Hi, we need a router tool module for our flatbed cutters. Sign, display and packaging shops buy the cutter from our catalogue, then ask to rout acrylic, foam board and aluminium too. Plan on 150 a year. The cutter gives X and Y. The module does its own up and down, at 150 mm/s, and mustn't drop when power is cut. It needs 1 kW at 50,000 rpm on 6 mm shanks. It must cut right through the 25 mm sheets our table takes, with 100 N sideways at the bit. Chips must be sucked away at the cut, also on wavy sheets, with suction the operator can turn down for thin film. Aluminium needs lubricant mist at the bit. The host wants the height of the sheet's surface as a 0-10 V signal. A bit change should need only the collet spanners, with the module left on the cutter.

It hangs on our existing carriage. The beam's underside is 30 or 60 mm above the table, and when parked nothing may hang below it. Measured up from there, the carriage has a ledge at 115 mm, 7 mm thick at the top with its back sloping 15 degrees. Near the bottom it has a 45 degree ramp, and an M5 lock thread 10.5 mm up and 44 mm right of centre. It also has a floating 25-pin socket with 48 V servo power and 24 V. Spindle power, three-phase 45 V, comes by an M23 cable. Clean air comes at 0.5 to 0.8 bar by 6 mm tube, 50 l/min at most. The extractor has a 50 mm hose, and people will pull on it with 100 N. Stay within 130 mm wide, 240 deep, 460 high and 9 kg, so one person can hang it.

We mill and turn in house. Outside we have grinders, sheet-metal shops, foundries, forgers, die casters, extruders, plastics and rubber moulders, spring makers, printing bureaus and board assemblers.

## Design

## What the beam and the sheet demand

Heights are from the beam's underside. The bit must reach the table 60 mm below and park above zero. I set its tip 1 mm above zero at the slide's reference height and give the slide 62 mm down and 13 mm up from there. The tip then runs from -61 to +14 mm.

The loads are:
- 100 N sideways at the bit.
- 100 N on the hose, some 250 mm above the suction part's guide.
- The moving weight, about 45 N (estimate).
- The drive's own peak of 1,000 N, which every end stop must survive.

## Choices that settle the layout

| Question | Chosen | Alternative, and why it loses |
|---|---|---|
| Z drive | ball screw 10 x 4, motor folded beside it by a belt | Motor in line: the head ends at 380 mm and the motor is 86 long, so 466 mm, over the limit. Slide hung on a belt: 0.22 N m on a 16-tooth 3 mm pulley lifts 29 N, less than the weight |
| Suction | shoe that floats on the sheet | Skirt fixed to the slide: must give 26 mm in a full cut. Skirt on the frame: up to 60 mm above a thin sheet |
| Shoe's guide | profile rail, one long block | Plain 24 mm sleeve: 25 N m makes 1 kN at each edge; at friction 0.2 that is 420 N of drag against 40 N of push, so it jams |
| Spindle drive | rotor on the shaft | Belt: a 30 mm pulley at 50,000 rpm runs at 79 m/s |
| Bit change | spindle lifts out upward | Fixed spindle: the shoe surrounds the collet nut and leaves no room for spanners |

The spindle stands 12 mm right of centre. On the centre line, the 71 mm shoe barrel would run into the surface sensor's post.

## Lifting, holding and stopping Z

A 100 W servo turns the screw through 16:24 teeth. Force is 2π × 0.22 × 1.5 × 0.85 / 0.004 = 440 N. The need stays under 195 N even if 45 of weight, 50 of shoe spring and 100 allowed for plunging all add up. At 150 mm/s the motor turns at 3,375 rpm.

Two 12 mm rails carry four blocks, with rows 66 mm apart. The side load puts 100 × 247 / 66 = 374 N on the lower row, or 187 N a block, and the spindle's overhang adds 63: small against the 3.9 kN such a block bears at rest.

The motor's power-off brake holds the slide. Past each end, two polyurethane buffers stop it. At 720 N/mm a pair takes 0.4 J plus 1,000 N of drive and 45 of weight in 3.2 mm, with 2.3 kN; the room is 3.5 mm.

## A spindle for 50,000 rpm

0.19 N m × 5,236 rad/s gives 995 W. Two hybrid 15 x 28 x 7 bearings sit in front, with 25 N of preload set by lapping the inner spacer. A spring-loaded 8 x 22 x 7 sits behind. The shaft's worst bending stress is under 50 MPa, at the step to the rotor seat. Tripled for the sharp corner it is 150, where quenched and tempered 42CrMo4 endures some 400. A ring with balancing screws stands at each end of the rotor.

Sealing air passes a 2 mm metering bore, goes round the front bearings and leaves through the nose labyrinth. The extractor draws cooling air through eight 6 mm passages in the holder.

A slit band closed by a hand knob grips the 45 mm body. A stop ring restores its height.

## Keeping the shoe on the sheet

The shoe moves from 12 mm below to 27 mm above the height where its brush stands 1 mm below the bit's tip. There its spring, at 0.69 N/mm and pressed in by 46 mm, pushes with 32 N on the sheet. The shoe adds 8 N of weight and the vacuum lifts with 15 N, which leaves 25 N on the brush. Lifted, the shoe hangs on a buffer with its brush 6 mm below the bit, so the brush lands first. A slit acetal liner closes the gap round the sleeve and guides nothing.

A vented sleeve on the tube bleeds the suction in a quarter turn. A mist line ends in a nozzle inside the brush. Its mouth stands 3.7 mm above the sheet and points 12° down, as a level jet 10 mm up would meet the collet nut, not the bit, in cuts deeper than about 16 mm. In a 25 mm cut the nut's lower edge is 1.5 mm above the sheet and 14.2 mm from the mouth. There the jet's middle is 3.7 - 14.2 × tan 12° = 0.7 mm up, and its top, with half the 1.4 mm bore added, 1.4 mm. That holds for a jet that stays as narrow as its bore; mist widens, so its upper part still strikes the nut while its middle passes under. The brush's fork steadies the nozzle and ends 3.5 mm above the sheet. The laser distance sensor stands on the frame, so its reading doesn't move with Z.

## Pieces and how 150 a year are made

| Pieces | Material | Process, and what it asks |
|---|---|---|
| Back plate, head block, carriage, slide plate, holder, guide strap, probe post | 6061-T6 | milled, anodised; 3.5 mm corners in most pockets; back plate's front finished last, lightly held |
| Bearing cap, hose socket | 6061-T6 | turned, anodised |
| Suction tube | 6061-T6 | sawn, windows milled |
| Mounting hook | 42CrMo4 | milled, blackened |
| Spindle shaft | 42CrMo4 | turned, taper hardened, seats ground |
| Spindle housing, head, cap, nose cap, shaft nut, spacers, balance rings, stop ring, stop rod, spigot | stainless 303 | turned; bearing seats ground |
| Shoe | A356 | sand cast round one core; 1.5° draft, about 2 mm of stock on machined faces |
| Rear housing, apron, chip guard, probe arm | 5052-H32 | laser-cut, the first two folded, powder-coated |
| Front cover | PC-ABS | moulded, painted; 2 mm wall, 0.6° draft |
| Liner, bleed sleeve | acetal | turned |
| Lubricant line; nozzle | stainless 304; brass | bent tube; turned |
| Lock spring; shoe spring | stainless 301; spring steel | cut and formed strip; coiled, shot-peened |
| Window tray | PA12 | powder printed |
| Board | FR4 | etched, soldered |

Sand casting suits the shoe because barrel, elbow and tube clamp share one curved duct. Bought are motors, bearings, rails, ball screw, belt, pulleys, collet, sensors, connectors, buffers, brush and screws.

## Power, air and hose

One 25-pin plug, screwed to the frame, has guide pins for the floating socket. A board behind the back plate feeds motor, brake, encoder, home switch and sensor. The spindle keeps its own M23 cable and air tube, so it lifts out with both attached.

## Building it and getting back in

1. Fit rails, buffers and switch to the back plate, then carriage with nut and screw.
2. Set the head on loosely. Run the carriage to the top so the nut lines up the screw, then tighten the head and tension the belt.
3. Add slide plate, holder and hook, then the shoe with its spring.
4. Fit tray, board, sensor, housing and cover.
5. Build and balance the spindle aside, and lower it in.

For a bit change, one turn of the knob frees the spindle. The front bearings come off with the rotor left on the shaft.

## Check against the brief

The changes asked for below are not yet in the model that follows. All must be made before release.

| Target | Verdict |
|---|---|
| 1 kW, 50,000 rpm, 6 mm shank | power met, 995 W; heat, also with the suction turned down, and the shaft's critical speed to be worked out; balance and grease life to be tested |
| 25 mm sheet, both beams | met, with little to spare: uses 26 of 27 mm shoe rise, so at full depth 1 mm is left for a wavy sheet; the bit must be set further out, which its shank allows, as it reaches 6.5 mm past the collet |
| 150 mm/s | met, at 3,375 rpm of the motor's 4,340 (100 W / 0.22 N m) |
| No drop without power | met while the belt is whole, as the weight asks only 0.02 N m of a brake made for a 0.22 N m motor; missed if it breaks, as the brake sits on the motor |
| 100 N at the bit | strength of shaft and guides met by the sums above; stiffness to be worked out and tested |
| 100 N on the hose | strength missed: a pull straight across puts 25 N m on the block, with 7 N m of roll on top, but a slanting one 18 + 18 + 8 = 44 N m against its 36; tube about 35 MPa at its weakest cut, of some 240. A straight upward pull over 25 N lifts the shoe off the sheet and bares the running bit. Both miss the need, so the hose must be clamped to a bracket on the frame, with a slack loop to the shoe. Its place has to be worked out so that the loop gives the shoe its 75 mm of travel, from 8 above the beam's underside to 67 below, and the spindle still lifts out |
| Parked clear of the beam | met: brush 8 mm, bit 14 mm above. Not shown for back plate and sensor's post, which end level with the underside: both must be shortened by their tolerance |
| Chip removal, mist | to be tested; the nozzle's height and angle are to be tried in a 25 mm cut, where by the sum above the jet would clear the collet nut by only 0.1 mm even if it didn't widen, so part of the mist will strike the nut. The module makes no mist; whether the cutter supplies it has to be asked |
| Suction turned down by hand | met in function; how far it turns down is to be tested |
| Surface signal, 0-10 V | output met; range, 6 to 61 mm below the sensor's face, to be tested |
| Bit change | met: knob by hand, spanners for the collet |
| Carriage interface | met by layout: hook at 115 mm, 7 mm throat, 15° wedge, 45° ramp, lock screw 10.5 up and 44 right; fit to be tested, the socket's place to be confirmed by you |
| Air, 50 l/min | 34 to 42 estimated; to be tested |
| 130 x 240 x 460 mm | met when parked: about 114 x 217 x 411, to be checked again with the brake on the screw and the hose's bracket; with Z fully down the brush hangs 67 mm below the beam's underside, 478 mm in all |
| 9 kg | 6.5 kg estimated; to be weighed |
| 150 a year | processes suit it; cover tool not costed |

The weak spots come from my own choices and stay open:
- The brake sits on the motor, so a broken belt leaves only screw friction to hold Z. A ball screw runs back under load and the slide could drop on a hand, so the power-off brake must move to the screw itself; this takes some of the 49 mm of height left above the cover, and the brake's seat clear of the belt, its leads and the taller covers have to be worked out. The brake closes only when power is cut, so the host's stop must be pressed before a hand goes under the slide.
- In a 25 mm sheet the collet nut clears the surface by 1.5 mm; setting the bit out adds to that.
- The mist nozzle's lower edge stands 2.6 mm above the sheet, so a brush bent or worn by that much lets it scratch. The fork must be drawn down past it.
- The shoe's wall is 2 mm at the liner's groove, less if the core shifts, so the barrel must be thickened there.
- The Z buffers have 0.3 mm in reserve, which a tenth less stiffness uses up, so the nut's window must be lengthened.
- Light preload suits the speed but makes the bit less stiff; its deflection under 100 N has to be worked out.

design.py (build123d, millimetres) builds the pieces and their assembly, and ends with product, the parts list, where each made piece names the folder of its shop programs. Its other words: bodies: what moves as one, the first standing still; joins: how the copies of a body hold; joints: a tree, each at 0 in the pose drawn; after: joints that move first; holds_by: the pair that keeps a setting, or hand, or load; stops: copies that meet at the end of a range; couples: gears, screws, belts and cables; springs: their two ends; cables: drawn only; order: each copy with the way it comes from, and how far; show: about six seconds of the product at work; stands: false if it is held, hung or bolted down; mounted: what a wall, door or bench holds; comes_out: pulls right out; bends: pressed aside as the other moves; part_of: the larger machine; digs: goes into the ground; in_place: wound, tied or threaded where it sits; yearly: how many are made in a year; spec: the ratings, loads, sizes and flows of such a product; aside: pushed off its place meanwhile; drives: what moves each axis; tools: tool points with their payload; unit: two parts of one bought reducer or screw; tolerances: datums, sizes and fits that matter, by piece. Part 1 of 4:

FILE: design.py
"""Router module for a flatbed cutter: Z slide, 1 kW spindle, floating suction shoe."""

import math
from collections import namedtuple
from functools import cache

from build123d import *


# The origin lies under the middle of the back plate, in the plane of its channel's floor.
RIGHT, LEFT, BACK, FRONT, UP, DOWN = (1, 0, 0), (-1, 0, 0), (0, 1, 0), (0, -1, 0), (0, 0, 1), (0, 0, -1)
PITCH = {2.5: 0.45, 3: 0.5, 4: 0.7, 5: 0.8, 6: 1.0}
CLEAR = {3: 3.4, 4: 4.5, 5: 5.5, 6: 6.6}
COUNTERBORE = {3: 6, 4: 8, 5: 9.5, 6: 11}
SINK_M3 = 6.8  # countersink for ISO 10642
TIGHT, SLIP = -0.02, 0.03  # reamers for dowels: where one is pressed in, and where it slips in
CAP_HEAD = {2.5: (4.5, 2), 3: (5.5, 2.5), 4: (7, 3), 5: (8.5, 4), 6: (10, 5)}  # ISO 4762: head, key

# ---------------------------------------------------------------- travels
Z_DOWN, Z_UP = 62, 13  # from the drawn height: to the table under a 60 mm beam, and until the hanging brush clears the foot
OVERRUN, SQUEEZE = 1, 3.5  # on to the buffers, and into them until the nut meets an end of its window
SHOE_DROP, SHOE_RISE = 12, 27
SHOE_HANG = 5  # where the lifted shoe rests on its buffer; the rest of the drop is the buffer's stroke
LEAD = 4  # ball screw 10 x 4

# ---------------------------------------------------------------- back plate
WIDTH, FRAME_H, PLATE_T = 100, 362, 7
CHEEK_T, CHEEK_H, CHEEK_Z = 7, 19, 37
FOOT_T, FOOT_H, FOOT_R = 12, 36, 3
RAMP, RAMP_X = 3.5, 40  # 45 degrees, on the foot: the lock screw draws it under the host's ramp, and so the hook down on its wedge
SLOT_W, SLOT_H, SLOT_Z = 17, 33, 69.5
CORNER_R = 3.5  # inside corners of milled pockets
CHEEK_HOLE_Y, CHEEK_HOLE_Z = -14, 231
RELIEF_X0, RELIEF_X1, RELIEF_Z, RELIEF_DEPTH = 15, 41, 288, 4  # for the motor
NOTCH_DEPTH, NOTCH_Y0, NOTCH_Y1, NOTCH_Z0, NOTCH_Z1 = 12.5, -5, 4, 14, 44
HALF, CHANNEL = WIDTH / 2, WIDTH / 2 - CHEEK_T

GUARD_T, GUARD_Z0, GUARD_Z1, GUARD_GAP = 1, 0.5, 102, 0.5
GUARD_SCREWS = [(0, 42), (-30, 90), (-30, 15)]

LOCK_X, LOCK_Z, CLIP_SCREW_Z = 44, 10.5, 22
LOCK_L, LOCK_THREAD_L, LOCK_WAIST_D, LOCK_KEEP = 25, 7, 3.9, 3  # the lock screw is captive behind a short thread in the foot
CLIP_W, CLIP_T, CLIP_R, CLIP_TOP, CLIP_FLAT = 11.5, 0.4, 2, 42, 2
CLIP_BACK, CLIP_LEG, CLIP_SLANT = 22, 37, 18
CLIP_SLOT_W, CLIP_SLOT_FROM, CLIP_SLOT_TO = 6, 18, 32  # centres, along the slanted leg

HOOK_W, HOOK_H, HOOK_T, HOOK_Z = 48, 20, 14, 115  # hangs in a pocket of the host carriage's ledge
HOOK_THROAT, HOOK_LIP_H, HOOK_WEDGE, HOOK_LEAD_H = 7, 14, 15, 7  # the lip's wedge draws the plate against the host; its ends lead in at the same angle
HOOK_SCREW_X, HOOK_PIN_X, HOOK_HOLE_Z = 16, 6, 7

# ---------------------------------------------------------------- guides, MGN12C
RAIL_X, RAIL_Z, RAIL_L, RAIL_W, RAIL_H, RAIL_SEAT = 28.5, 103, 185, 12, 8, 1
RAIL_PITCH, RAIL_END, RAIL_SINK = 25, 5, 4.5
BLOCK_W, BLOCK_L, BLOCK_H, BLOCK_CLEAR, BLOCK_GRID = 27, 34.7, 13, 3, (20, 15)
RAIL_STEPS = range(RAIL_END, RAIL_L, RAIL_PITCH)
RAIL_SCREWS = [(x, RAIL_Z + z) for x in (-RAIL_X, RAIL_X) for z in RAIL_STEPS]

# ---------------------------------------------------------------- slide plate and carriage; heights from the plate's lower edge
SLIDE_Z, SLIDE_Y, SLIDE_W, SLIDE_H, SLIDE_T = 103, -27, 99, 124, 7.5
SLIDE_BEVEL, SLIDE_EDGE, SLIDE_SINK = 4, 1.5, 5.2
SPINDLE_X, SPINDLE_OUT = 12, 50
SPIGOT_Z, SPIGOT_D = 98, 14
SPIGOT_FLANGE_D, SPIGOT_FLANGE_T, SPIGOT_OUT = 30, 3, 1.2  # the flange stands out behind the plate, into the carriage
PAIR, PAIR_X, PAIR_ZS = 15, 31, (31, SPIGOT_Z)
SLIDE_SCREWS = [(x, z + dz) for x in (-PAIR_X, PAIR_X) for z in PAIR_ZS for dz in (-PAIR / 2, PAIR / 2)]
SPIGOT_SCREWS = [(x, z) for x in (-6, 6) for z in (-PAIR / 2, PAIR / 2)]
SPARE_HOLES, SIDE_HOLE_Z = [(28.5, 59.5), (28.5, 68)], 70.5

CARRIAGE_Y = SLIDE_Y + SLIDE_T
CARRIAGE_W, CARRIAGE_T, CARRIAGE_Z0, CARRIAGE_Z1 = 84, 11, 15, 172
SEAT_T = RAIL_SEAT - BLOCK_H - CARRIAGE_Y
BLOCK_ZS, SEAT_L, BLOCK_SINK = (84, 150), 35.4, 4.5
BLOCKS = [(x, z) for x in (-RAIL_X, RAIL_X) for z in BLOCK_ZS]
BLOCK_PATTERN = [(i * BLOCK_GRID[0] / 2, j * BLOCK_GRID[1] / 2) for i in (-1, 1) for j in (-1, 1)]
BLOCK_SCREWS = [(x + dx, z + dz) for x, z in BLOCKS for dx, dz in BLOCK_PATTERN]
SCREW_Y, SCREW_Z, SCREW_D = -7, 166, 10
NUT_D, NUT_L, NUT_FLANGE_D, NUT_FLATS, NUT_FLANGE_T, NUT_BOLT_R = 20, 22, 36, 22, 6, 14
NUT_Y, NUT_SEAT_Z, NUT_BOX_W, NUT_BOX_Z, NUT_NOSE_Z = SCREW_Y - CARRIAGE_Y, 155, 27, 131, SLIDE_H + 0.5
WINDOW_W, WINDOW_Z0 = 30, SLIDE_Z + NUT_BOX_Z - Z_DOWN - OVERRUN - SQUEEZE  # in the back plate, for the nut's housing
WINDOW_Z1 = SLIDE_Z + NUT_SEAT_Z + NUT_FLANGE_T + 4 + Z_UP + OVERRUN + SQUEEZE  # over the head of the nut's M4 screw
GROOVE_W, GROOVE_Z, GROOVE_FLOOR = 11, 41, 6  # room for the ball screw
FLAG_X, FLAG_D, FLAG_IN = -20, 5, 8  # the pin that passes the home switch

APRON_T, APRON_R, APRON_Z0, APRON_H = 1, 1, 129, 74  # rides on the carriage, and reaches 10 up into the cover when Z is down
APRON_HOOD_W, APRON_HOOD_H, APRON_BEND = 28, 6, 45
APRON_SCREWS = [(x, BLOCK_ZS[1]) for x in (-RAIL_X, RAIL_X)]
TRAY_WALL, TRAY_DEPTH, TRAY_FLANGE_T, TRAY_SCREW_X, TRAY_SCREW_ZS = 1.5, 5, 2, 19.5, (200, 270)  # shuts the window off from the board
TRAY_SCREWS = [(x, z) for x in (-TRAY_SCREW_X, TRAY_SCREW_X) for z in TRAY_SCREW_ZS]

# A pair of buffers, 720 N/mm, stops the axis' 0.4 J and the drive's 1000 N in 3.1 mm, with 2.3 kN.
BUFFER_D, BUFFER_L, BUFFER_STUD, BUFFER_Y, STOP_T = 12, 12, 8, -12.5, 10  # they stand on lugs of the back plate
LOW_BUFFER_XS, HIGH_BUFFER_XS = (-33.5, -20.5), (-33.5, 33.5)
LOW_STOP_Z, HIGH_STOP_Z = SLIDE_Z + CARRIAGE_Z0 - Z_DOWN - OVERRUN - BUFFER_L, SLIDE_Z + CARRIAGE_Z1 + Z_UP + OVERRUN + BUFFER_L
LOW_STOP_X, HIGH_STOP_X = LOW_BUFFER_XS[1] + BUFFER_D / 2 + 0.5, HIGH_BUFFER_XS[1] - BUFFER_D / 2 - 0.5
SWITCH_Z, SWITCH_W, SWITCH_L, SWITCH_HOLES, SWITCH_CABLE_Z, CABLE_WAY_D = 301, 12, 28, (17, 24), 347, 11

# ---------------------------------------------------------------- head of the Z drive
HEAD_T, HEAD_SHELF, HEAD_BOSS_R, HEAD_LOBE_R = 18, 5, 19, 21
HEAD_SCREWS = [(-46.5, -11), (46.5, -11), (-30, 3.5), (-39, 3.5)]  # in clearance holes: the ball nut brings the head into line before they are tightened
THRUST = (8, 22, 7)  # bearing 708
THRUST_SEAT, THRUST_SHOULDER_D, THRUST_SPACER = 15, 18.5, 4  # the spacer lifts the lock nut's flats clear of the cap, for a spanner
THRUST_CAP_D, THRUST_CAP_T, THRUST_CAP_BOLT_R, THRUST_CAP_GAP = 38, 3.7, 14.5, 0.2  # the gap lets the cap bear on the outer rings
BELT_PITCH, BELT_W, BELT_T, BELT_SPAN, BELT_ANGLE = 3, 6, 1.2, 41.8, 48  # HTD 3M, 144 long
SCREW_TEETH, MOTOR_TEETH, PULLEY_RIM, PULLEY_HUB_D, PULLEY_HUB_L, PULLEY_BORE = 24, 16, 1, 13, 5.5, 6
MOTOR_D, MOTOR_L, MOTOR_PILOT_D, MOTOR_BOLT_R, MOTOR_SHAFT_L, MOTOR_SLIDE = 40, 86, 22, 15.5, 23, 2
HEAD_TOP = FRAME_H + HEAD_T
MOTOR_Z, BELT_Z = HEAD_TOP - HEAD_SHELF, HEAD_TOP + 14.5
THRUST_Z = HEAD_TOP - THRUST_SEAT
THRUST_TOP, THRUST_CAP_TOP = THRUST_Z + 2 * THRUST[2], HEAD_TOP + THRUST_CAP_GAP + THRUST_CAP_T
PULLEY_W = BELT_W + 1 + 2 * PULLEY_RIM

# ---------------------------------------------------------------- covers
SHEET_T, SHEET_R = 1.5, 2
REAR_Y, REAR_Z, REAR_BEND_Z, REAR_SLOPE, REAR_LIP_Y, REAR_FRONT_Y = 47, 167, 399.5, 8, 11, -1
REAR_STEP_Z, REAR_TOP_Z, REAR_GAP, REAR_SCREW_Z = 176, 407, 0.5, 195
REAR_HOLE_D = 4  # for M3, with room for the bends' scatter
PLUG_GAP_W, PLUG_GAP_Y, GROMMET_X, GROMMET_Y, GROMMET_D = 56, 33, -38, 25, 8  # in the floor
SIDE_SCREW_Y, COVER_SCREW_ZS = 2.5, (253, 311, 369)
COVER_T, COVER_Z, COVER_BACK, COVER_R = 2, 234, 15, 3
COVER_DRAFT, COVER_PLAY = 0.6, 0.04
COVER_HALF = HALF + SHEET_T + COVER_PLAY + COVER_T  # at the side screws
STRIP_X, STRIP_Y, SCOOP, SCOOP_END_Y = -34.5, -49, (10, -36), -45
ARCH_YS = (-54, -44, -30, -14, 0, 15, 22)
ARCH_LEFT, ARCH_RIGHT = (158.5, 164.5, 170.5, 174.6, 175.8, 176.2, 176.4), (166.5, 170, 173.6, 175.6, 176.3, 176.6, 176.8)  # the crown keeps rising to its edge
COVER_BOSS_X, COVER_BOSS_Z, COVER_BOSS_D = -46, 273.5, 6.5

# ---------------------------------------------------------------- board, seen from its parts' side
BOARD_W, BOARD_H, BOARD_T, BOARD_Z, STANDOFF = 88, 88, 1.6, 174, 10
BOARD_HOLES = [(x, y) for x in (-38, 38) for y in (7, 71)]
BOARD_Y = PLATE_T + STANDOFF
Socket = namedtuple("Socket", "x y turn w length h")  # middle of the mouth; turn 0 opens upward
MOTOR_SOCKET = Socket(8, BOARD_H, 0, 12.7, 10, 7.4)  # Micro-Fit 3.0, 6 ways
ENCODER_SOCKET = Socket(-18, BOARD_H, 0, 22.4, 11.5, 6.1)  # JST XH, 8 ways
SWITCH_SOCKET = Socket(26, BOARD_H, 0, 9.9, 11.5, 6.1)  # JST XH, 3 ways
PROBE_SOCKET = Socket(35, 40, 180, 12.4, 11.5, 6.1)  # JST XH, 4 ways
PLUG_LOCKS, MOTOR_PEG, PLUG_OUT = [(-23.55, 9.12), (23.55, 9.12)], 4.6, 4  # screw holes of the D-sub 25, peg of the Micro-Fit
PLUG_FOOT_T, PLUG_PIN_L, STANDOFF_STUD, STANDOFF_THREAD = 2.5, 9, 5, 7

# ---------------------------------------------------------------- holder; heights from the sleeve's lower end
SPINDLE_Y = SLIDE_Y - SPINDLE_OUT
SWING = -27  # the plane of ears, elbow and tube against the front
HOLDER_Z, SEAT_D, SLEEVE_D, BAND_D = 60, 45, 63, 66  # seat 45 H7, for the spindle's clamping diameter
BAND_Z0, BAND_Z1, BLOCK_TOP, FLANGE_TOP = 75, 111, 119, 127.5
HOLDER_W, HOLDER_BACK, FLANGE_W, HOLDER_R = 46, 40, 28, 5.5
EAR_W, EAR_OUT, EAR_TOP, SLIT = 17, 43.5, 99, 1.2
KNOB_R, KNOB_Z, KNOB_D, KNOB_HUB_D, KNOB_HUB_L, KNOB_T = 36.5, 87, 33, 10, 23, 16
INLET_D0, INLET_D1, INLET_DEPTH, PASSAGE_D, PASSAGE_R, PASSAGES = 48, 62, 2, 6, 27, 8  # cooling air
GATE_W, GATE_H = 30, 18  # keeps the duct open when the shoe is up
FLANGE_SCREW_X, FLANGE_SCREW_Z, REAR_BOLT_Z, HOLDER_PIN_X, HOLDER_PIN_Z = 10, 123, 81.5, 9, 101
REST_X, REST_Z = 9.5, BAND_Z0 - CAP_HEAD[4][0] / 2
MARK_Y, MARK_ZS = 37.5, (78.5, 87.5)
HOLDER_UP = HOLDER_Z - SLIDE_Z
ROD_D, STOP_ROD_R, GUIDE_ROD, GUIDE_ROD_L, ROD_IN = 4, 40.5, (4.5, -39.5), 65, 6

# ---------------------------------------------------------------- spindle
RING_D, RING_H, RING_HOLES, RING_TURN, RING_SLIT = 58, 8.5, 12, -32, 1
BODY_D, HOUSING_Z, HOUSING_L, NECK_L, SPINDLE_HEAD_L, CAP_T = 54, 55, 143, 30, 46, 8
RING_Z = HOLDER_Z + BAND_Z1
SPINDLE_HEAD_Z = HOUSING_Z + HOUSING_L - NECK_L
CAP_Z = HOUSING_Z + HOUSING_L + SPINDLE_HEAD_L
FRONT_BEARING, REAR_BEARING, SPACER_L, SPRING_L = (15, 28, 7), (8, 22, 7), 8, 1.5
FRONT_Z, REAR_BEARING_Z = 66, 170
STATOR_D, STATOR_BORE, STATOR_Z, STATOR_L, WINDING_D, WINDING_L, ROTOR_BORE = 40, 21, 108, 46, 35, 10, 10.5
NOSE_THREAD, CHAMBER_D, LEAD_HOLE_R = 38, 40, 15.3
GALLERY_L, AIR_WAY_D, AIR_WAY_R, AIR_WAYS = 4.5, 2.5, 17, 6  # the sealing air goes round the front bearings to the labyrinth
AIR_PORT_L, METER_D = 5, 2  # a bore in the floor of the port meters the sealing air
SHAFT_Z, SHAFT_L, COLLAR_D, NECK_FLATS, BIT_Z, BIT_D = 32, 146, 18, 12, 1, 6
TAPER_D0, TAPER_D1, TAPER_ANGLE, COLLET_THREAD, COLLET_PITCH = 11, 7.5, 8, 14, 0.75  # ER11
TAPER_L = (TAPER_D0 - TAPER_D1) / 2 / math.tan(math.radians(TAPER_ANGLE))
FRONT_TOP = FRONT_Z + 2 * FRONT_BEARING[2] + SPACER_L
RUNNER_D, RUNNER_FLATS, RUNNER_L, RUNNER_THREAD_L, RUNNER_PITCH = 21, 19, 16, 7, 0.75  # the shaft's nut, which runs in the labyrinth
ROTOR_Z, ROTOR_L = STATOR_Z - 3, STATOR_L + 6
BALANCE_D, BALANCE_L, BALANCE_HOLES = 20, 6, 8  # a ring at each end of the rotor
BALANCE_ZS = (ROTOR_Z - BALANCE_L, ROTOR_Z + ROTOR_L)
CAP_BOLT_R, CONNECTOR_Y, CONNECTOR_FLANGE, CONNECTOR_FLANGE_T, CONNECTOR_GRID, AIR_Y = 23, -4.3, 25, 4.5, 19.8, 15  # M23 flange socket

# ---------------------------------------------------------------- shoe; heights from its mouth, the tube toward -y
SHOE_Z, BARREL_D, BARREL_H, BARREL_BORE = 14, 71, 82.5, 64
LINER_D, LINER_L, LINER_PLAY, LINER_SLIT, BEAD_D, BEAD_W = 66, 24, 0.5, 16, 66.8, 3  # closes the gap round the sleeve and guides nothing; its bead springs into a groove
TUBE_Y, ELBOW_D, ELBOW_Z, ELBOW_R, ELBOW_BLEND, DUCT_D = -71, 42, 21.5, 27.5, 6, 33
COLLAR_OUT_D, CLAMP_Z0, CLAMP_Z1, CLAMP_TIP_Y, CLAMP_TIP_R = 43.5, 56.5, 115, -95.5, 5
COLLAR_BEAD_Z, COLLAR_BEAD_R = 49.5, 2
CLAMP_SCREW_Y, CLAMP_SCREW_ZS, CLAMP_SEAT_X = -92.5, (76.5, 107.5), 6
SAW_D, SAW_Z = 63, 74  # the slit runs out as the saw leaves it
MIST, MIST_BOSS_D, MIST_SEAT_Z = (27, -81), 16, 58.5
BOSS, BOSS_D, BOSS_TOP, LUG_D, LUG_T = (4, -41.5), 14, 80, 11, 6.5
MOUTH_D, CORE_D, STOCK, DRAFT = 54, 60, 2, 1.5
SHOE_STOP_Z = HOLDER_Z - SHOE_RISE - SHOE_Z
BRUSH_D, BRUSH_BORE, BRUSH_FLANGE_D, BRUSH_FLANGE_T, BRUSH_SCREW_R, BRUSH_TURN = 56, 46, 60, 1.5, 31, -5
BRUSH_EAR_D, BRUSH_FORK_W, BRUSH_FORK_H = 6, 8, 10.5
TUBE_D, TUBE_WALL, TUBE_Z, TUBE_L = 36, 1.5, 59, 243
SOCKET_D, SOCKET_NECK_D, SOCKET_NECK_L, SOCKET_CONE_L, SOCKET_L, SOCKET_IN = 52, 39, 40.5, 6.5, 111, 25  # for the cuff of a 50 mm hose
BLEED_D, BLEED_L, BLEED_Z, BLEED_TURN, BLEED_RANGE = 42, 48, 115.5, 205, 90  # height on the tube
VENT_W, VENT_H, VENT_Z, SEAL_Z, SEAL_CORD = 16, 20, 28, 4, 1.5
TRACK_Z, STOP_NUT_W, STOP_NUT_T, STOP_SINK_D = 11, 5.5, 2.4, 7.4  # a square nut inside the sleeve runs in a track across the tube
TRACK_W, TRACK_FLOOR = STOP_NUT_W + 0.3, DUCT_D / 2 * math.cos(math.radians(BLEED_RANGE / 2) + math.asin(STOP_NUT_W / DUCT_D))
LINE_D, LINE_WALL, LINE_R, LINE_Z, LINE_END_R, LINE_TILT, NOZZLE_L = 4, 0.5, 48, -8.4, 31, 12, 9  # low and tilted: in the deepest cut the jet's middle passes under the collet nut
MIST_R, MIST_TURN = math.hypot(*MIST), math.degrees(math.atan2(MIST[1], MIST[0]))
LINE_TOP = MIST_SEAT_Z + 4

# ---------------------------------------------------------------- the shoe's guide, MGN12H, and its spring, behind the sleeve
GUIDE_R, GUIDE_Z, GUIDE_L, GUIDE_BLOCK_L, GUIDE_GRID = 30.5, 85, 85, 45.4, (20, 20)  # the block bears 36 N m; 100 N on the hose make 25
GUIDE_STEPS = range(RAIL_END, GUIDE_L, RAIL_PITCH)
GUIDE_PATTERN = [(i * GUIDE_GRID[0] / 2, j * GUIDE_GRID[1] / 2) for i in (-1, 1) for j in (-1, 1)]
GUIDE_BLOCK_Z = GUIDE_Z + (GUIDE_L - SHOE_RISE + SHOE_DROP) / 2 - SHOE_Z
PAD_X, PAD_W, PAD_Z, PAD_SLOT_W, PAD_SLOT_Z = -GUIDE_R - BLOCK_H, 30, 36, RAIL_W + 1, 41
PAD_SCREWS = [(y, z) for y in (-10.5, 10.5) for z in (47, 76)]
STRAP_T, STRAP_EDGE, TONGUE_H = 7, 5, BLOCK_H - RAIL_H - 0.5
# The spring presses with 28 N hanging, 32 N on the sheet and 50 N fully up, and the shoe weighs 8 N. Running, 0.05 bar stands in the shoe and lifts it with 15 N.
COIL_AT, COIL_D, COIL_WIRE, COIL_TURNS, COIL_FREE = (-16, 39), 9, 1.1, 44, 134
COIL_SEAT_Z, COIL_POCKET, COIL_LUG_D, COIL_LUG_T, COIL_ROD_D, COIL_ROD_L, COIL_ROD_IN = 55, 22, 14, 7, 5, 120, 8
COIL_ROD_THREAD, COIL_ROD_RELIEF, COIL_ROD_HEAD = 4, (3, 1.5), (9, 4, 2.5)  # the rod is a shoulder screw; head: diameter, height, key
SHOE_BUFFER_D, SHOE_BUFFER_BORE, SHOE_BUFFER_L, BUFFER_WASHER = 10, COIL_ROD_D - 0.1, 20, (5.3, 10, 1)  # on the rod's head, under the spring's lug: it catches the falling shoe
COIL_L = HOLDER_Z + BAND_Z0 + COIL_POCKET - SHOE_Z - COIL_SEAT_Z

# ---------------------------------------------------------------- surface probe
POST_W, POST_Y0, POST_Y1, POST_H, POST_BEVEL = 21, -15.5, 12.5, 141, 3
POST_X, POST_Y, PROBE_D, PROBE_NOSE_D, POST_FOOT = POST_W / 2 - HALF, -91, 16, 10, 9
POST_FRONT_X, POST_FRONT_W, POST_FRONT_TOP, POST_SIDE_W, POST_SIDE_TOP, PROBE_SCREW_Z = -1, 13, 60, 13, 118, 5
ARM_T, ARM_Z0, ARM_ZS, ARM_POST_Y, ARM_CHEEK_Y, ARM_EDGE = 5, 62, (72, 130), -102.5, -10, 7
PROBE_NECK_L, PROBE_PLUG_H = 6, 9
PROBE_CABLE_D, TIE_Y, ARM_WINDOW_TOP = 3.5, -42, ARM_ZS[1] - 6


# ================================================================ helpers
def polar(r, angle, about=(0, 0)):
    return about[0] + r * math.cos(math.radians(angle)), about[1] + r * math.sin(math.radians(angle))


def circle_of(r, count, first=0, about=(0, 0)):
    return [polar(r, first + k * 360 / count, about) for k in range(count)]


def swung(x, y, turn=SWING):
    """A point of the shoe's plan in the holder's."""
    return polar(math.hypot(x, y), math.degrees(math.atan2(y, x)) + turn)


def facing(y):
    """The upright plane at y, with x and z as its axes; it faces the front."""
    return Plane.XZ.offset(-y)


def span(x0, x1, y0, y1, r=0, mode=Mode.ADD):
    """A rectangle by its edges, in the open sketch."""
    with Locations(((x0 + x1) / 2, (y0 + y1) / 2)):
        if r:
            RectangleRounded(abs(x1 - x0), abs(y1 - y0), r, mode=mode)
        else:
            Rectangle(abs(x1 - x0), abs(y1 - y0), mode=mode)


def corners(sketch, *points):
    """The sketch's corners that lie nearest to these points."""
    return [sketch.vertices().sort_by_distance(p)[0] for p in points]


def post(d, z0, z1, at=(0, 0), mode=Mode.ADD):
    """An upright cylinder, in the open part."""
    with Locations((*at, (z0 + z1) / 2)):
        Cylinder(d / 2, z1 - z0, mode=mode)


def brick(x0, x1, y0, y1, z0, z1, mode=Mode.ADD):
    with Locations(((x0 + x1) / 2, (y0 + y1) / 2, (z0 + z1) / 2)):
        Box(x1 - x0, y1 - y0, z1 - z0, mode=mode)


def hexagon(flats, z0, z1, mode=Mode.ADD):
    with BuildSketch(Plane.XY.offset(z0), mode=Mode.PRIVATE) as flat:
        RegularPolygon(flats / 2, 6, major_radius=False)
    extrude(flat.sketch, amount=z1 - z0, mode=mode)


class Profile:
    """Half section of a turned piece. Corners are (diameter, z) or (diameter, z, chamfer), from the lower end up."""

    def __init__(self, outside, inside=None):
        inside = inside or [(0, outside[0][1]), (0, outside[-1][1])]
        loop = [*outside, *inside[::-1]]
        cut = []
        for k, (d, z, *edge) in enumerate(loop):
            here = Vector(d / 2, z)
            ways = [(Vector(p[0] / 2, p[1]) - here).normalized() for p in (loop[k - 1], loop[(k + 1) % len(loop)])]
            cut.append([(p.X, p.Y) for p in ([here + way * edge[0] for way in ways] if edge else [here])])
        self.outside = [p for corner in cut[:len(outside)] for p in corner]
        self.inside = [p for corner in cut[len(outside):] for p in corner][::-1]

    def sketch(self):
        with BuildSketch(Plane.XZ, mode=Mode.PRIVATE) as half:
            Polygon(*self.outside, *self.inside[::-1], align=None)
        return half.sketch


def sleeve(bore, d, length, edge=0.3):
    return Profile([(d, 0, edge), (d, length, edge)], [(bore, 0, edge), (bore, length, edge)])


def turned(profile):
    with BuildPart() as piece:
        revolve(profile.sketch(), Axis.Z)
    return piece.part


# A set of like holes. kind: drill, flat (flat floor), ream or tap; at: their mouths; way: into the metal;
# head, sink: counterbore (a countersink if sink is 0).
Holes = namedtuple("Holes", "name kind d depth way at through pitch head sink", defaults=(False, 0, 0, 0))


def tapped(name, d, depth, way, at, through=False, pitch=0):
    return Holes(name, "tap", d, depth, way, at, through, pitch or PITCH[d])


def counterbored(name, d, depth, sink, way, at):
    return Holes(name, "drill", CLEAR[d], depth, way, at, True, head=COUNTERBORE[d], sink=sink)


def pilot(holes):
    """Diameter and depth of the drill that opens a hole."""
    if holes.kind == "tap":
        return holes.d - holes.pitch, holes.depth + (0 if holes.through else 2 * holes.pitch)
    if holes.kind == "ream":
        return round(holes.d - 0.2, 1), holes.depth + (0 if holes.through else 1)
    return holes.d, holes.depth


def drill(table):
    """Cuts a table of holes into the open part."""
    low = (Align.CENTER, Align.CENTER, Align.MIN)
    for holes in table:
        with Locations(*[Plane(at, z_dir=holes.way) for at in holes.at]):
            for d, depth in dict.fromkeys([(holes.d, holes.depth), pilot(holes)]):
                if not holes.through or d == holes.d:
                    Cylinder(d / 2, depth, align=low, mode=Mode.SUBTRACT)
            if holes.sink:
                Cylinder(holes.head / 2, holes.sink, align=low, mode=Mode.SUBTRACT)
            elif holes.head:
                Cone(holes.head / 2, holes.d / 2, (holes.head - holes.d) / 2, align=low, mode=Mode.SUBTRACT)


def thread(male, d, pitch, start, end):
    return {"male": male, "d": d, "pitch": pitch, "from": start, "to": end}


def threads_of(holes):
    return [thread(False, holes.d, holes.pitch, at, tuple(Vector(at) + Vector(holes.way) * holes.depth)) for at in holes.at]


# ================================================================ frame
MOTOR_AT = polar(BELT_SPAN, BELT_ANGLE, (0, SCREW_Y))
FRAME_HOLES = [
    tapped("rail screws", 3, PLATE_T - RAIL_SEAT, BACK, [(x, RAIL_SEAT, z) for x, z in RAIL_SCREWS], True),
    tapped("switch and standoffs", 3, PLATE_T, BACK, [(FLAG_X, 0, SWITCH_Z + z) for z in SWITCH_HOLES] + [(x, 0, BOARD_Z + z) for x, z in BOARD_HOLES], True),
    tapped("carriage plug's standoffs", 3, PLATE_T, FRONT, [(x, PLATE_T, BOARD_Z + z) for x, z in PLUG_LOCKS], True),
    tapped("tray screws", 3, PLATE_T, FRONT, [(x, PLATE_T, z) for x, z in TRAY_SCREWS], True),
    tapped("lower buffers", 4, STOP_T, UP, [(x, BUFFER_Y, LOW_STOP_Z - STOP_T) for x in LOW_BUFFER_XS], True),
    tapped("upper buffers", 4, STOP_T, DOWN, [(x, BUFFER_Y, HIGH_STOP_Z + STOP_T) for x in HIGH_BUFFER_XS], True),
    tapped("guard", 4, PLATE_T, BACK, [(x, 0, z) for x, z in GUARD_SCREWS[:2]], True),
    tapped("guard at the foot", 4, FOOT_T, BACK, [(x, 0, z) for x, z in GUARD_SCREWS[2:]], True),
    tapped("lock spring", 3, FOOT_T, BACK, [(LOCK_X, 0, CLIP_SCREW_Z)], True),
    tapped("lock screw", 5, FOOT_T, BACK, [(LOCK_X, 0, LOCK_Z)], True),
    Holes("room for the lock screw's thread", "flat", CLEAR[5], FOOT_T - LOCK_KEEP, FRONT, [(LOCK_X, FOOT_T, LOCK_Z)]),
    tapped("hook screws", 5, PLATE_T, BACK, [(x, 0, HOOK_Z + HOOK_HOLE_Z) for x in (-HOOK_SCREW_X, HOOK_SCREW_X)], True),
    Holes("hook dowels", "ream", 4 + TIGHT, PLATE_T, BACK, [(x, 0, HOOK_Z + HOOK_HOLE_Z) for x in (-HOOK_PIN_X, HOOK_PIN_X)], True),
    Holes("key and cable ways", "drill", CABLE_WAY_D, PLATE_T, BACK, [(SPINDLE_X, 0, HOLDER_Z + REAR_BOLT_Z), (FLAG_X, 0, SWITCH_CABLE_Z)], True),
    tapped("cover's front screw", 3, 6.5, BACK, [(COVER_BOSS_X, -CHEEK_H, COVER_BOSS_Z)]),
    tapped("right cover screws", 3, 5.5, LEFT, [(HALF, SIDE_SCREW_Y, z) for z in (REAR_SCREW_Z, *COVER_SCREW_ZS[:2])]),
    tapped("left cover screws", 3, 5.5, RIGHT, [(-HALF, SIDE_SCREW_Y, z) for z in (REAR_SCREW_Z, *COVER_SCREW_ZS[:2])]),
    Holes("cheek's hole", "drill", 2.5, CHEEK_T, LEFT, [(HALF, CHEEK_HOLE_Y, CHEEK_HOLE_Z)], True),
    tapped("probe arm", 4, CHEEK_T, RIGHT, [(-HALF, ARM_CHEEK_Y, z) for z in ARM_ZS], True),
    tapped("head screws", 4, 10, DOWN, [(x, y, FRAME_H) for x, y in HEAD_SCREWS]),
]
CHEEK_CORNERS = [(-CHANNEL, LOW_STOP_Z), *[(x, z) for x in (-CHANNEL, CHANNEL) for z in (HIGH_STOP_Z, HIGH_STOP_Z + STOP_T)]]
RAMP_TIP = (FOOT_T - RAMP - 1, FOOT_H + 1)  # where the ramp's slope, drawn on by 1, ends


def make_back_plate():
    with BuildPart() as plate:
        with BuildSketch(Plane.YZ) as side:
            span(0, PLATE_T, 0, FRAME_H)
            span(0, FOOT_T, 0, FOOT_H)
            fillet(corners(side, (FOOT_T, 0), (FOOT_T, FOOT_H)), FOOT_R)
        extrude(amount=HALF, both=True)
        with BuildSketch(facing(0)) as cheeks:
            for s in (-1, 1):
                span(s * CHANNEL, s * HALF, CHEEK_Z, FRAME_H)
                span(s * HIGH_STOP_X, s * HALF, HIGH_STOP_Z, HIGH_STOP_Z + STOP_T)
            span(-HALF, LOW_STOP_X, LOW_STOP_Z - STOP_T, LOW_STOP_Z)
            fillet(corners(cheeks, *CHEEK_CORNERS), CORNER_R)
        extrude(amount=CHEEK_H)
        with BuildSketch(facing(RAMP_TIP[0] + 0.5)):
            with Locations((0, RAMP_TIP[1])):
                SlotCenterToCenter(2 * RAMP_X, 1)
        with BuildSketch(facing(FOOT_T)):
            with Locations((0, RAMP_TIP[1])):
                SlotCenterToCenter(2 * RAMP_X, 2 * (RAMP + 1))
        loft(ruled=True, mode=Mode.SUBTRACT)
        with BuildSketch(facing(0)):  # rail seats
            for x in (-RAIL_X, RAIL_X):
                span(x - RAIL_W / 2 - 0.05, x + RAIL_W / 2 + 0.05, RAIL_Z - CORNER_R, RAIL_Z + RAIL_L + CORNER_R, CORNER_R)
        extrude(amount=-RAIL_SEAT, mode=Mode.SUBTRACT)
        with BuildSketch(facing(0)):
            span(-WINDOW_W / 2, WINDOW_W / 2, WINDOW_Z0, WINDOW_Z1, CORNER_R)
            with Locations((0, SLOT_Z)):
                SlotOverall(SLOT_H, SLOT_W, rotation=90)
        extrude(amount=-PLATE_T, mode=Mode.SUBTRACT)
        with BuildSketch(facing(PLATE_T)):
            span(RELIEF_X0, RELIEF_X1, RELIEF_Z, FRAME_H + CORNER_R, CORNER_R)
        extrude(amount=RELIEF_DEPTH, mode=Mode.SUBTRACT)
        drill(FRAME_HOLES)
        with BuildSketch(Plane.YZ.offset(HALF)):  # notch for the lock spring
            span(NOTCH_Y0, NOTCH_Y1, NOTCH_Z0, NOTCH_Z1, CORNER_R)
        extrude(amount=-NOTCH_DEPTH, mode=Mode.SUBTRACT)
    return plate.part


def make_chip_guard():
    edge, step = CHANNEL - GUARD_GAP, HALF - NOTCH_DEPTH - GUARD_GAP
    with BuildPart() as guard:
        with BuildSketch() as flat:
            span(-edge, edge, GUARD_Z0, GUARD_Z1)
            span(step, edge, GUARD_Z0, NOTCH_Z1 + GUARD_GAP, mode=Mode.SUBTRACT)
            span(-edge, LOW_STOP_X + GUARD_GAP, LOW_STOP_Z - STOP_T - GUARD_GAP, LOW_STOP_Z + CORNER_R, mode=Mode.SUBTRACT)  # round the buffers' lug
            fillet(flat.vertices(), 1)
            with Locations((0, SLOT_Z)):
                SlotOverall(SLOT_H, SLOT_W, rotation=90, mode=Mode.SUBTRACT)
            with Locations(*GUARD_SCREWS):
                Circle(CLEAR[4] / 2, mode=Mode.SUBTRACT)
        extrude(amount=GUARD_T)
    return guard.part


def make_window_tray():
    """Closes the nut's window behind. The origin lies far below it, in the plane of its rim."""
    half, (low, high) = WINDOW_W / 2, TRAY_SCREW_ZS
    with BuildPart() as tray:
        with BuildSketch(facing(0)):
            span(-half - TRAY_WALL, half + TRAY_WALL, WINDOW_Z0 - TRAY_WALL, WINDOW_Z1 + TRAY_WALL, CORNER_R + TRAY_WALL)
        extrude(amount=-TRAY_DEPTH - TRAY_WALL)
        with BuildSketch(facing(0)):
            span(-TRAY_SCREW_X - 4, TRAY_SCREW_X + 4, low - 6, high + 6, CORNER_R)
            with Locations(*TRAY_SCREWS):
                Circle(CLEAR[3] / 2, mode=Mode.SUBTRACT)
        extrude(amount=-TRAY_FLANGE_T)
        with BuildSketch(facing(0)):
            span(-half, half, WINDOW_Z0, WINDOW_Z1, CORNER_R)
        extrude(amount=-TRAY_DEPTH, mode=Mode.SUBTRACT)
    return tray.part


CLIP_OUT = CLIP_R + CLIP_T
CLIP_KNEE_Z = CLIP_TOP - CLIP_OUT
CLIP_KNEE = polar(CLIP_OUT, 180 - CLIP_SLANT, (-CLIP_OUT - CLIP_FLAT, 0))  # where the slanted leg's outer face begins
LOCK_WASHER_Y = NOTCH_Y1 + CLIP_KNEE[0] - (CLIP_KNEE_Z + CLIP_KNEE[1] - LOCK_Z + 5) * math.tan(math.radians(CLIP_SLANT))


def make_lock_spring():
    """Keeps the loosened lock screw out, clear of the host's carriage. The origin lies on its back, level with the bends."""
    down = Vector(*polar(1, 270 - CLIP_SLANT))
    inner = polar(CLIP_R, 180 - CLIP_SLANT, (-CLIP_OUT - CLIP_FLAT, 0))
    with BuildPart() as spring:
        with BuildSketch(Plane.YZ):
            with BuildLine():
                Polyline((0, 0), (0, -CLIP_BACK), (-CLIP_T, -CLIP_BACK), (-CLIP_T, 0))
                Polyline(CLIP_KNEE, Vector(CLIP_KNEE) + down * CLIP_LEG, Vector(inner) + down * CLIP_LEG, inner)
                for r in (CLIP_R, CLIP_OUT):
                    CenterArc((-CLIP_OUT, 0), r, 0, 90)
                    Line((-CLIP_OUT, r), (-CLIP_OUT - CLIP_FLAT, r))
                    CenterArc((-CLIP_OUT - CLIP_FLAT, 0), r, 90, 90 - CLIP_SLANT)
            make_face()
        extrude(amount=CLIP_W / 2, both=True)
        with BuildSketch(Plane((0, *CLIP_KNEE), x_dir=(0, down.X, down.Y), z_dir=(0, down.Y, -down.X))):
            with Locations(((CLIP_SLOT_FROM + CLIP_SLOT_TO) / 2, 0)):
                SlotCenterToCenter(CLIP_SLOT_TO - CLIP_SLOT_FROM, CLIP_SLOT_W)
        extrude(amount=2 * CLIP_T, both=True, mode=Mode.SUBTRACT)
        drill([Holes("screw", "drill", CLEAR[3], CLIP_T, FRONT, [(0, 0, CLIP_SCREW_Z - CLIP_KNEE_Z)], True)])
    return spring.part


HOOK_HOLES = [
    counterbored("screws", 5, HOOK_T, 8.5, FRONT, [(x, HOOK_T, HOOK_HOLE_Z) for x in (-HOOK_SCREW_X, HOOK_SCREW_X)]),
    Holes("dowels", "ream", 4 + SLIP, HOOK_T, FRONT, [(x, HOOK_T, HOOK_HOLE_Z) for x in (-HOOK_PIN_X, HOOK_PIN_X)], True),
]
HOOK_SLOPE = math.tan(math.radians(HOOK_WEDGE))


def make_mounting_hook():
    half, tip = HOOK_W / 2, HOOK_W / 2 - HOOK_LEAD_H * HOOK_SLOPE
    with BuildPart() as hook:
        with BuildSketch(Plane.YZ):
            Polygon((0, 0), (HOOK_THROAT, 0), (HOOK_THROAT + HOOK_LIP_H * HOOK_SLOPE, -HOOK_LIP_H), (HOOK_T, -HOOK_LIP_H), (HOOK_T, HOOK_H), (0, HOOK_H), align=None)
        extrude(amount=half, both=True)
        with BuildSketch(facing(0)):
            Polygon((-tip, -HOOK_LIP_H), (tip, -HOOK_LIP_H), (half, HOOK_LEAD_H - HOOK_LIP_H), (half, HOOK_H), (-half, HOOK_H), (-half, HOOK_LEAD_H - HOOK_LIP_H), align=None)
        extrude(amount=-HOOK_T, mode=Mode.INTERSECT)
        drill(HOOK_HOLES)
    return hook.part


THRUST_CAP_SCREWS = circle_of(THRUST_CAP_BOLT_R, 4, 0)
MOTOR_SCREWS = circle_of(MOTOR_BOLT_R, 4, BELT_ANGLE + 45)
HEAD_HOLES = [
    counterbored("screws", 4, HEAD_T, 6, DOWN, [(x, y, HEAD_T) for x, y in HEAD_SCREWS[2:]]),
    Holes("cheek screws", "drill", CLEAR[4], HEAD_T, DOWN, [(x, y, HEAD_T) for x, y in HEAD_SCREWS[:2]], True),
    tapped("cap screws", 3, 7.5, DOWN, [(x, y + SCREW_Y, HEAD_T) for x, y in THRUST_CAP_SCREWS]),
    tapped("right cover screw", 3, 5.5, LEFT, [(HALF, SIDE_SCREW_Y, COVER_SCREW_ZS[2] - FRAME_H)]),
    tapped("left cover screw", 3, 5.5, RIGHT, [(-HALF, SIDE_SCREW_Y, COVER_SCREW_ZS[2] - FRAME_H)]),
]


def make_head_block():
    with BuildPart() as block:
        with BuildSketch() as plan:
            span(-HALF, HALF, -CHEEK_H, PLATE_T)
            with Locations((0, SCREW_Y)):
                Circle(HEAD_BOSS_R)
            fillet([v for v in plan.vertices() if abs(v.X) < HEAD_BOSS_R], HOLDER_R)
        extrude(amount=HEAD_T - HEAD_SHELF)
        with BuildSketch():
            with Locations(MOTOR_AT):
                Circle(MOTOR_D / 2 + MOTOR_SLIDE)
        extrude(amount=HEAD_T - HEAD_SHELF, mode=Mode.SUBTRACT)
        with BuildSketch(Plane.XY.offset(HEAD_T)) as shelf:
            span(-HALF, HALF, -CHEEK_H, PLATE_T)
            with Locations((0, SCREW_Y)):
                Circle(HEAD_BOSS_R)
            with Locations(MOTOR_AT):
                Circle(HEAD_LOBE_R)
            span(MOTOR_AT[0] - HEAD_LOBE_R, MOTOR_AT[0] + HEAD_LOBE_R, 0, MOTOR_AT[1])
            fillet([v for v in shelf.vertices() if abs(v.X) < HEAD_BOSS_R and v.Y < MOTOR_AT[1] - 1], HOLDER_R)
            Polygon((MOTOR_AT[0], PLATE_T), (HALF, PLATE_T), (MOTOR_AT[0] + HEAD_LOBE_R, MOTOR_AT[1]), align=None)
            with Locations(MOTOR_AT):  # the motor slides along the belt to tension it
                SlotCenterToCenter(MOTOR_SLIDE, MOTOR_PILOT_D + 0.1, rotation=BELT_ANGLE, mode=Mode.SUBTRACT)
                with Locations(*MOTOR_SCREWS):
                    SlotCenterToCenter(MOTOR_SLIDE, CLEAR[3], rotation=BELT_ANGLE, mode=Mode.SUBTRACT)
        extrude(amount=-HEAD_SHELF)
        post(THRUST_SHOULDER_D, 0, HEAD_T, (0, SCREW_Y), Mode.SUBTRACT)
        post(THRUST[1], HEAD_T - THRUST_SEAT, HEAD_T, (0, SCREW_Y), Mode.SUBTRACT)
        chamfer([e for e in block.edges().filter_by(GeomType.CIRCLE).group_by(Axis.Z)[-1] if abs(e.radius - THRUST[1] / 2) < 0.01], 0.4)
        drill(HEAD_HOLES)
    return block.part


THRUST_CAP_L = THRUST_CAP_TOP - THRUST_TOP
THRUST_CAP = Profile([(THRUST_CAP_D, 0, 0.3), (THRUST_CAP_D, THRUST_CAP_T, 0.3), (THRUST[1] - 0.1, THRUST_CAP_T), (THRUST[1] - 0.1, THRUST_CAP_L, 0.3)],
                     [(THRUST_SHOULDER_D, 0, 0.3), (THRUST_SHOULDER_D, THRUST_CAP_L, 0.2)])
THRUST_CAP_HOLES = [Holes("screws", "drill", CLEAR[3], THRUST_CAP_T, UP, [(x, y, 0) for x, y in THRUST_CAP_SCREWS], True, head=SINK_M3)]
SCREW_SPACER = sleeve(THRUST[0] + 0.1, 11.5, THRUST_SPACER, 0.2)


def make_bearing_cap():
    with BuildPart() as cap:
        revolve(THRUST_CAP.sketch(), Axis.Z)
        drill(THRUST_CAP_HOLES)
    return cap.part


def make_screw_spacer():
    return turned(SCREW_SPACER)


# ================================================================ covers and board
def cover_body(wall):
    """The cover's outer body, or with a wall the room inside it."""
    lean = math.tan(math.radians(COVER_DRAFT))
    right, back, left = [(COVER_HALF + (y - SIDE_SCREW_Y) * lean, y) for y in (SCOOP_END_Y, COVER_BACK + 4, STRIP_Y)]
    with BuildPart() as body:
        with BuildSketch(Plane.XY.offset(-wall)) as plan:
            with BuildLine():
                Polyline(right, back, (-back[0], back[1]), (-left[0], STRIP_Y), (STRIP_X, STRIP_Y))
                ThreePointArc((STRIP_X, STRIP_Y), SCOOP, right)
            make_face()
            fillet(corners(plan, right, (-left[0], STRIP_Y), (STRIP_X, STRIP_Y)), COVER_R + 1)
            if wall:
                offset(amount=-wall, kind=Kind.INTERSECTION)
        extrude(amount=200)
        for x, heights in ((-COVER_HALF - 1, ARCH_LEFT), (COVER_HALF + 1, ARCH_RIGHT)):
            with BuildSketch(Plane.YZ.offset(x)):
                with BuildLine():
                    arch = Spline(*[(y, z - wall * (1.1 if y < -20 else 1)) for y, z in zip(ARCH_YS, heights)])
                    Polyline(arch @ 1, (ARCH_YS[-1], -5), (ARCH_YS[0], -5), arch @ 0)
                make_face()
        loft(ruled=True, mode=Mode.INTERSECT)
        if not wall:
            top = body.faces().sort_by(Axis.Z)[-1]
            fillet([e for e in top.edges() if e.center().Y < COVER_BACK], COVER_R - 0.5)
    return body.part


COVER_HOLES = [
    Holes("right screws", "drill", CLEAR[3], COVER_T + 0.2, LEFT, [(COVER_HALF + 0.1, SIDE_SCREW_Y, z - COVER_Z) for z in COVER_SCREW_ZS], True),
    Holes("left screws", "drill", CLEAR[3], COVER_T + 0.2, RIGHT, [(-COVER_HALF - 0.1, SIDE_SCREW_Y, z - COVER_Z) for z in COVER_SCREW_ZS], True),
]


def cover_moulding():
    """The cover as it leaves the mould, toward the front."""
    outer, room = cover_body(0), cover_body(COVER_T)
    boss, boss_l = (COVER_BOSS_X, COVER_BOSS_Z - COVER_Z), -CHEEK_H - STRIP_Y
    with BuildPart() as cover:
        add(outer)
        add(room, mode=Mode.SUBTRACT)
        with BuildSketch(Plane.YZ) as side:
            span(STRIP_Y - 10, COVER_BACK, 0, 200)
            fillet(corners(side, (COVER_BACK, 0)), COVER_T)
        extrude(amount=WIDTH, both=True, mode=Mode.INTERSECT)
        with BuildSketch(facing(-CHEEK_H)):  # boss behind the front screw
            with Locations(boss):
                Circle(COVER_BOSS_D / 2)
        extrude(amount=boss_l - 1.5, taper=-COVER_DRAFT)
        with BuildSketch(facing(-CHEEK_H)):  # its rib
            span(1.8 - COVER_HALF, boss[0], boss[1] - 0.45, boss[1] + 0.45)
        extrude(amount=boss_l - 1.8, taper=-COVER_DRAFT)
        with BuildSketch(facing(STRIP_Y)):
            with Locations(boss):
                Circle(CLEAR[3] / 2)
        extrude(amount=-boss_l, taper=-COVER_DRAFT, mode=Mode.SUBTRACT)
    return cover.part


def make_front_cover():
    moulding = cover_moulding()
    with BuildPart() as cover:
        add(moulding)
        drill(COVER_HOLES)
    return cover.part


SHEET_OUT = SHEET_R + SHEET_T
REAR_BASE_X, REAR_BEND_Y, REAR_FLAP_X = HALF - SHEET_R, REAR_Y - SHEET_OUT, HALF - REAR_GAP
REAR_BASE_Z0, REAR_BASE_Z1 = SHEET_OUT, REAR_BEND_Z - REAR_Z
REAR_KNEE = polar(SHEET_OUT, 90 - REAR_SLOPE, (REAR_BEND_Y, REAR_BASE_Z1))  # where the roof's outer face begins
REAR_ROOF_L = (REAR_KNEE[0] - REAR_LIP_Y) / math.cos(math.radians(REAR_SLOPE))
REAR_FLOOR_L = REAR_BEND_Y - PLATE_T - REAR_GAP


def rear_side():
    """A side wall of the rear housing, in y and z."""
    rise = math.tan(math.radians(REAR_SLOPE))
    eave, top = REAR_KNEE[1] + (REAR_KNEE[0] - REAR_BEND_Y) * rise, REAR_TOP_Z - REAR_Z
    step_y, step_z = PLATE_T + REAR_GAP, REAR_STEP_Z - REAR_Z
    with BuildSketch(mode=Mode.PRIVATE) as side:
        Polygon((step_y, 0), (REAR_BEND_Y, 0), (REAR_BEND_Y, eave), (REAR_BEND_Y - (top - eave) / rise, top),
                (REAR_FRONT_Y, top), (REAR_FRONT_Y, step_z), (step_y, step_z), align=None)
        fillet(corners(side, (step_y, step_z)), 2.5)
        with Locations(*[(SIDE_SCREW_Y, z - REAR_Z) for z in (REAR_SCREW_Z, *COVER_SCREW_ZS)]):
            Circle(REAR_HOLE_D / 2, mode=Mode.SUBTRACT)
    return side.sketch

def rear_floor():
    """The rear housing's floor, in x and y, open for the carriage plug and the probe's cable."""
    edge = REAR_BEND_Y - REAR_FLOOR_L
    with BuildSketch(mode=Mode.PRIVATE) as floor:
        span(-REAR_FLAP_X, REAR_FLAP_X, edge, REAR_BEND_Y)
        span(-PLUG_GAP_W / 2, PLUG_GAP_W / 2, 0, PLUG_GAP_Y, 2, Mode.SUBTRACT)
        with Locations((GROMMET_X, GROMMET_Y)):
            Circle(GROMMET_D / 2, mode=Mode.SUBTRACT)
        span(GROMMET_X - 2.5, GROMMET_X + 2.5, 0, GROMMET_Y, mode=Mode.SUBTRACT)
    return floor.sketch


def bend_section(plane, centre, start, angle):
    with BuildSketch(plane, mode=Mode.PRIVATE) as section:
        with BuildLine():
            inner, outer = [CenterArc(centre, r, start, angle) for r in (SHEET_R, SHEET_OUT)]
            Line(inner @ 0, outer @ 0)
            Line(inner @ 1, outer @ 1)
        make_face()
    return section.sketch


def make_rear_housing():  # folded, so its roof is straight and its corners are relieved
    side, floor = rear_side(), rear_floor()
    with BuildPart() as housing:
        brick(-REAR_BASE_X, REAR_BASE_X, REAR_Y - SHEET_T, REAR_Y, REAR_BASE_Z0, REAR_BASE_Z1)
        for x, start in ((REAR_BASE_X, 0), (-REAR_BASE_X, 90)):
            extrude(bend_section(Plane.XY.offset(REAR_BASE_Z0), (x, REAR_BEND_Y), start, 90), amount=REAR_BASE_Z1 - REAR_BASE_Z0, dir=UP)
        for x in (HALF, -HALF - SHEET_T):
            extrude(Plane.YZ.offset(x) * side, amount=SHEET_T, dir=RIGHT)
        extrude(bend_section(Plane.YZ, (REAR_BEND_Y, REAR_BASE_Z0), 270, 90), amount=REAR_BASE_X, both=True)
        extrude(floor, amount=SHEET_T, dir=UP)
        extrude(bend_section(Plane.YZ, (REAR_BEND_Y, REAR_BASE_Z1), 0, 90 - REAR_SLOPE), amount=REAR_BASE_X, both=True)
        with BuildSketch(Plane.YZ):
            with Locations(REAR_KNEE):
                Rectangle(REAR_ROOF_L, SHEET_T, rotation=-REAR_SLOPE, align=(Align.MAX, Align.MAX))
        extrude(amount=REAR_FLAP_X, both=True)
    return housing.part


def make_board():
    with BuildPart() as board:
        with BuildSketch():
            span(-BOARD_W / 2, BOARD_W / 2, 0, BOARD_H)
            with Locations(*BOARD_HOLES, *PLUG_LOCKS):
                Circle(1.6, mode=Mode.SUBTRACT)
            with Locations((MOTOR_SOCKET.x, MOTOR_SOCKET.y - MOTOR_PEG)):
                Circle(1.5, mode=Mode.SUBTRACT)
        extrude(amount=BOARD_T)
    return board.part


# ================================================================ slide
SPIGOT_SEAT_D, SPIGOT_SEAT, SPIGOT_L = SPIGOT_FLANGE_D + 0.5, SPIGOT_FLANGE_T - SPIGOT_OUT, SPIGOT_OUT + SLIDE_T
SLIDE_HOLES = [
    counterbored("carriage screws", 5, SLIDE_T, SLIDE_SINK, BACK, [(x, 0, z) for x, z in SLIDE_SCREWS]),
    Holes("spigot", "ream", SPIGOT_D, SLIDE_T, BACK, [(SPINDLE_X, 0, SPIGOT_Z)], True),
    tapped("spigot screws and spares", 3, SLIDE_T, BACK, [(SPINDLE_X + x, 0, SPIGOT_Z + z) for x, z in SPIGOT_SCREWS] + [(x, 0, z) for x, z in SPARE_HOLES], True),
    tapped("holder screws and rests", 4, SLIDE_T, BACK, [(SPINDLE_X + s * x, 0, HOLDER_UP + z) for x, z in ((FLANGE_SCREW_X, FLANGE_SCREW_Z), (REST_X, REST_Z)) for s in (-1, 1)], True),
    Holes("holder dowels", "ream", 4 + TIGHT, SLIDE_T, BACK, [(SPINDLE_X + x, 0, HOLDER_UP + HOLDER_PIN_Z) for x in (-HOLDER_PIN_X, HOLDER_PIN_X)], True),
    Holes("holder bolt", "drill", CLEAR[6], SLIDE_T, BACK, [(SPINDLE_X, 0, HOLDER_UP + REAR_BOLT_Z)], True),
    tapped("side hole", 3, 6, LEFT, [(SLIDE_W / 2, 4, SIDE_HOLE_Z)]),
]


def make_slide_plate():
    with BuildPart() as plate:
        with BuildSketch(Plane.YZ) as side:
            span(0, SLIDE_T, 0, SLIDE_H)
            chamfer(corners(side, (0, 0)), SLIDE_BEVEL)
        extrude(amount=SLIDE_W / 2, both=True)
        with BuildSketch() as plan:
            span(-SLIDE_W / 2, SLIDE_W / 2, 0, SLIDE_T)
            chamfer(plan.vertices().group_by(Axis.Y)[0], SLIDE_EDGE)
        extrude(amount=SLIDE_H, mode=Mode.INTERSECT)
        with BuildSketch(facing(SLIDE_T)):  # seat of the spigot's flange
            with Locations((SPINDLE_X, SPIGOT_Z)):
                Circle(SPIGOT_SEAT_D / 2)
        extrude(amount=SPIGOT_SEAT, mode=Mode.SUBTRACT)
        drill(SLIDE_HOLES)
    return plate.part


SPIGOT = Profile([(SPIGOT_FLANGE_D - 0.03, 0, 0.3), (SPIGOT_FLANGE_D - 0.03, SPIGOT_FLANGE_T, 0.3), (SPIGOT_D - 0.03, SPIGOT_FLANGE_T), (SPIGOT_D - 0.03, SPIGOT_L, 0.6)])
SPIGOT_HOLES = [
    Holes("screws", "drill", CLEAR[3], SPIGOT_FLANGE_T, UP, [(x, y, 0) for x, y in SPIGOT_SCREWS], True, head=SINK_M3),
    tapped("puller", 3, 5, DOWN, [(0, 0, SPIGOT_L)]),
]


def make_spigot():
    with BuildPart() as spigot:
        revolve(SPIGOT.sketch(), Axis.Z)
        drill(SPIGOT_HOLES)
    return spigot.part


NUT_BORE, SPIGOT_RECESS = NUT_D + 0.02, SPIGOT_OUT + 0.2  # the bore pilots the nut's body
SEAT_SPANS = ((BLOCK_ZS[0] - SEAT_L / 2, BLOCK_ZS[0] + SEAT_L / 2), (NUT_BOX_Z - 2 * CORNER_R, BLOCK_ZS[1] + SEAT_L / 2))
CARRIAGE_HOLES = [
    counterbored("block screws", 3, SEAT_T, BLOCK_SINK, BACK, [(x, 0, z) for x, z in BLOCK_SCREWS]),
    tapped("slide screws", 5, CARRIAGE_T, BACK, [(x, 0, z) for x, z in SLIDE_SCREWS], True),
    counterbored("holder bolt", 6, CARRIAGE_T, 6.5, FRONT, [(SPINDLE_X, CARRIAGE_T, HOLDER_UP + REAR_BOLT_Z)]),
    tapped("nut screws", 4, 11.5, DOWN, [(0, NUT_Y + y, NUT_SEAT_Z) for y in (-NUT_BOLT_R, NUT_BOLT_R)]),
    Holes("switch pin", "ream", FLAG_D + TIGHT, FLAG_IN, DOWN, [(FLAG_X, SEAT_T / 2, CARRIAGE_Z1)]),
    tapped("apron screws", 3, SEAT_T, BACK, [(x, 0, z) for x, z in APRON_SCREWS], True),
]
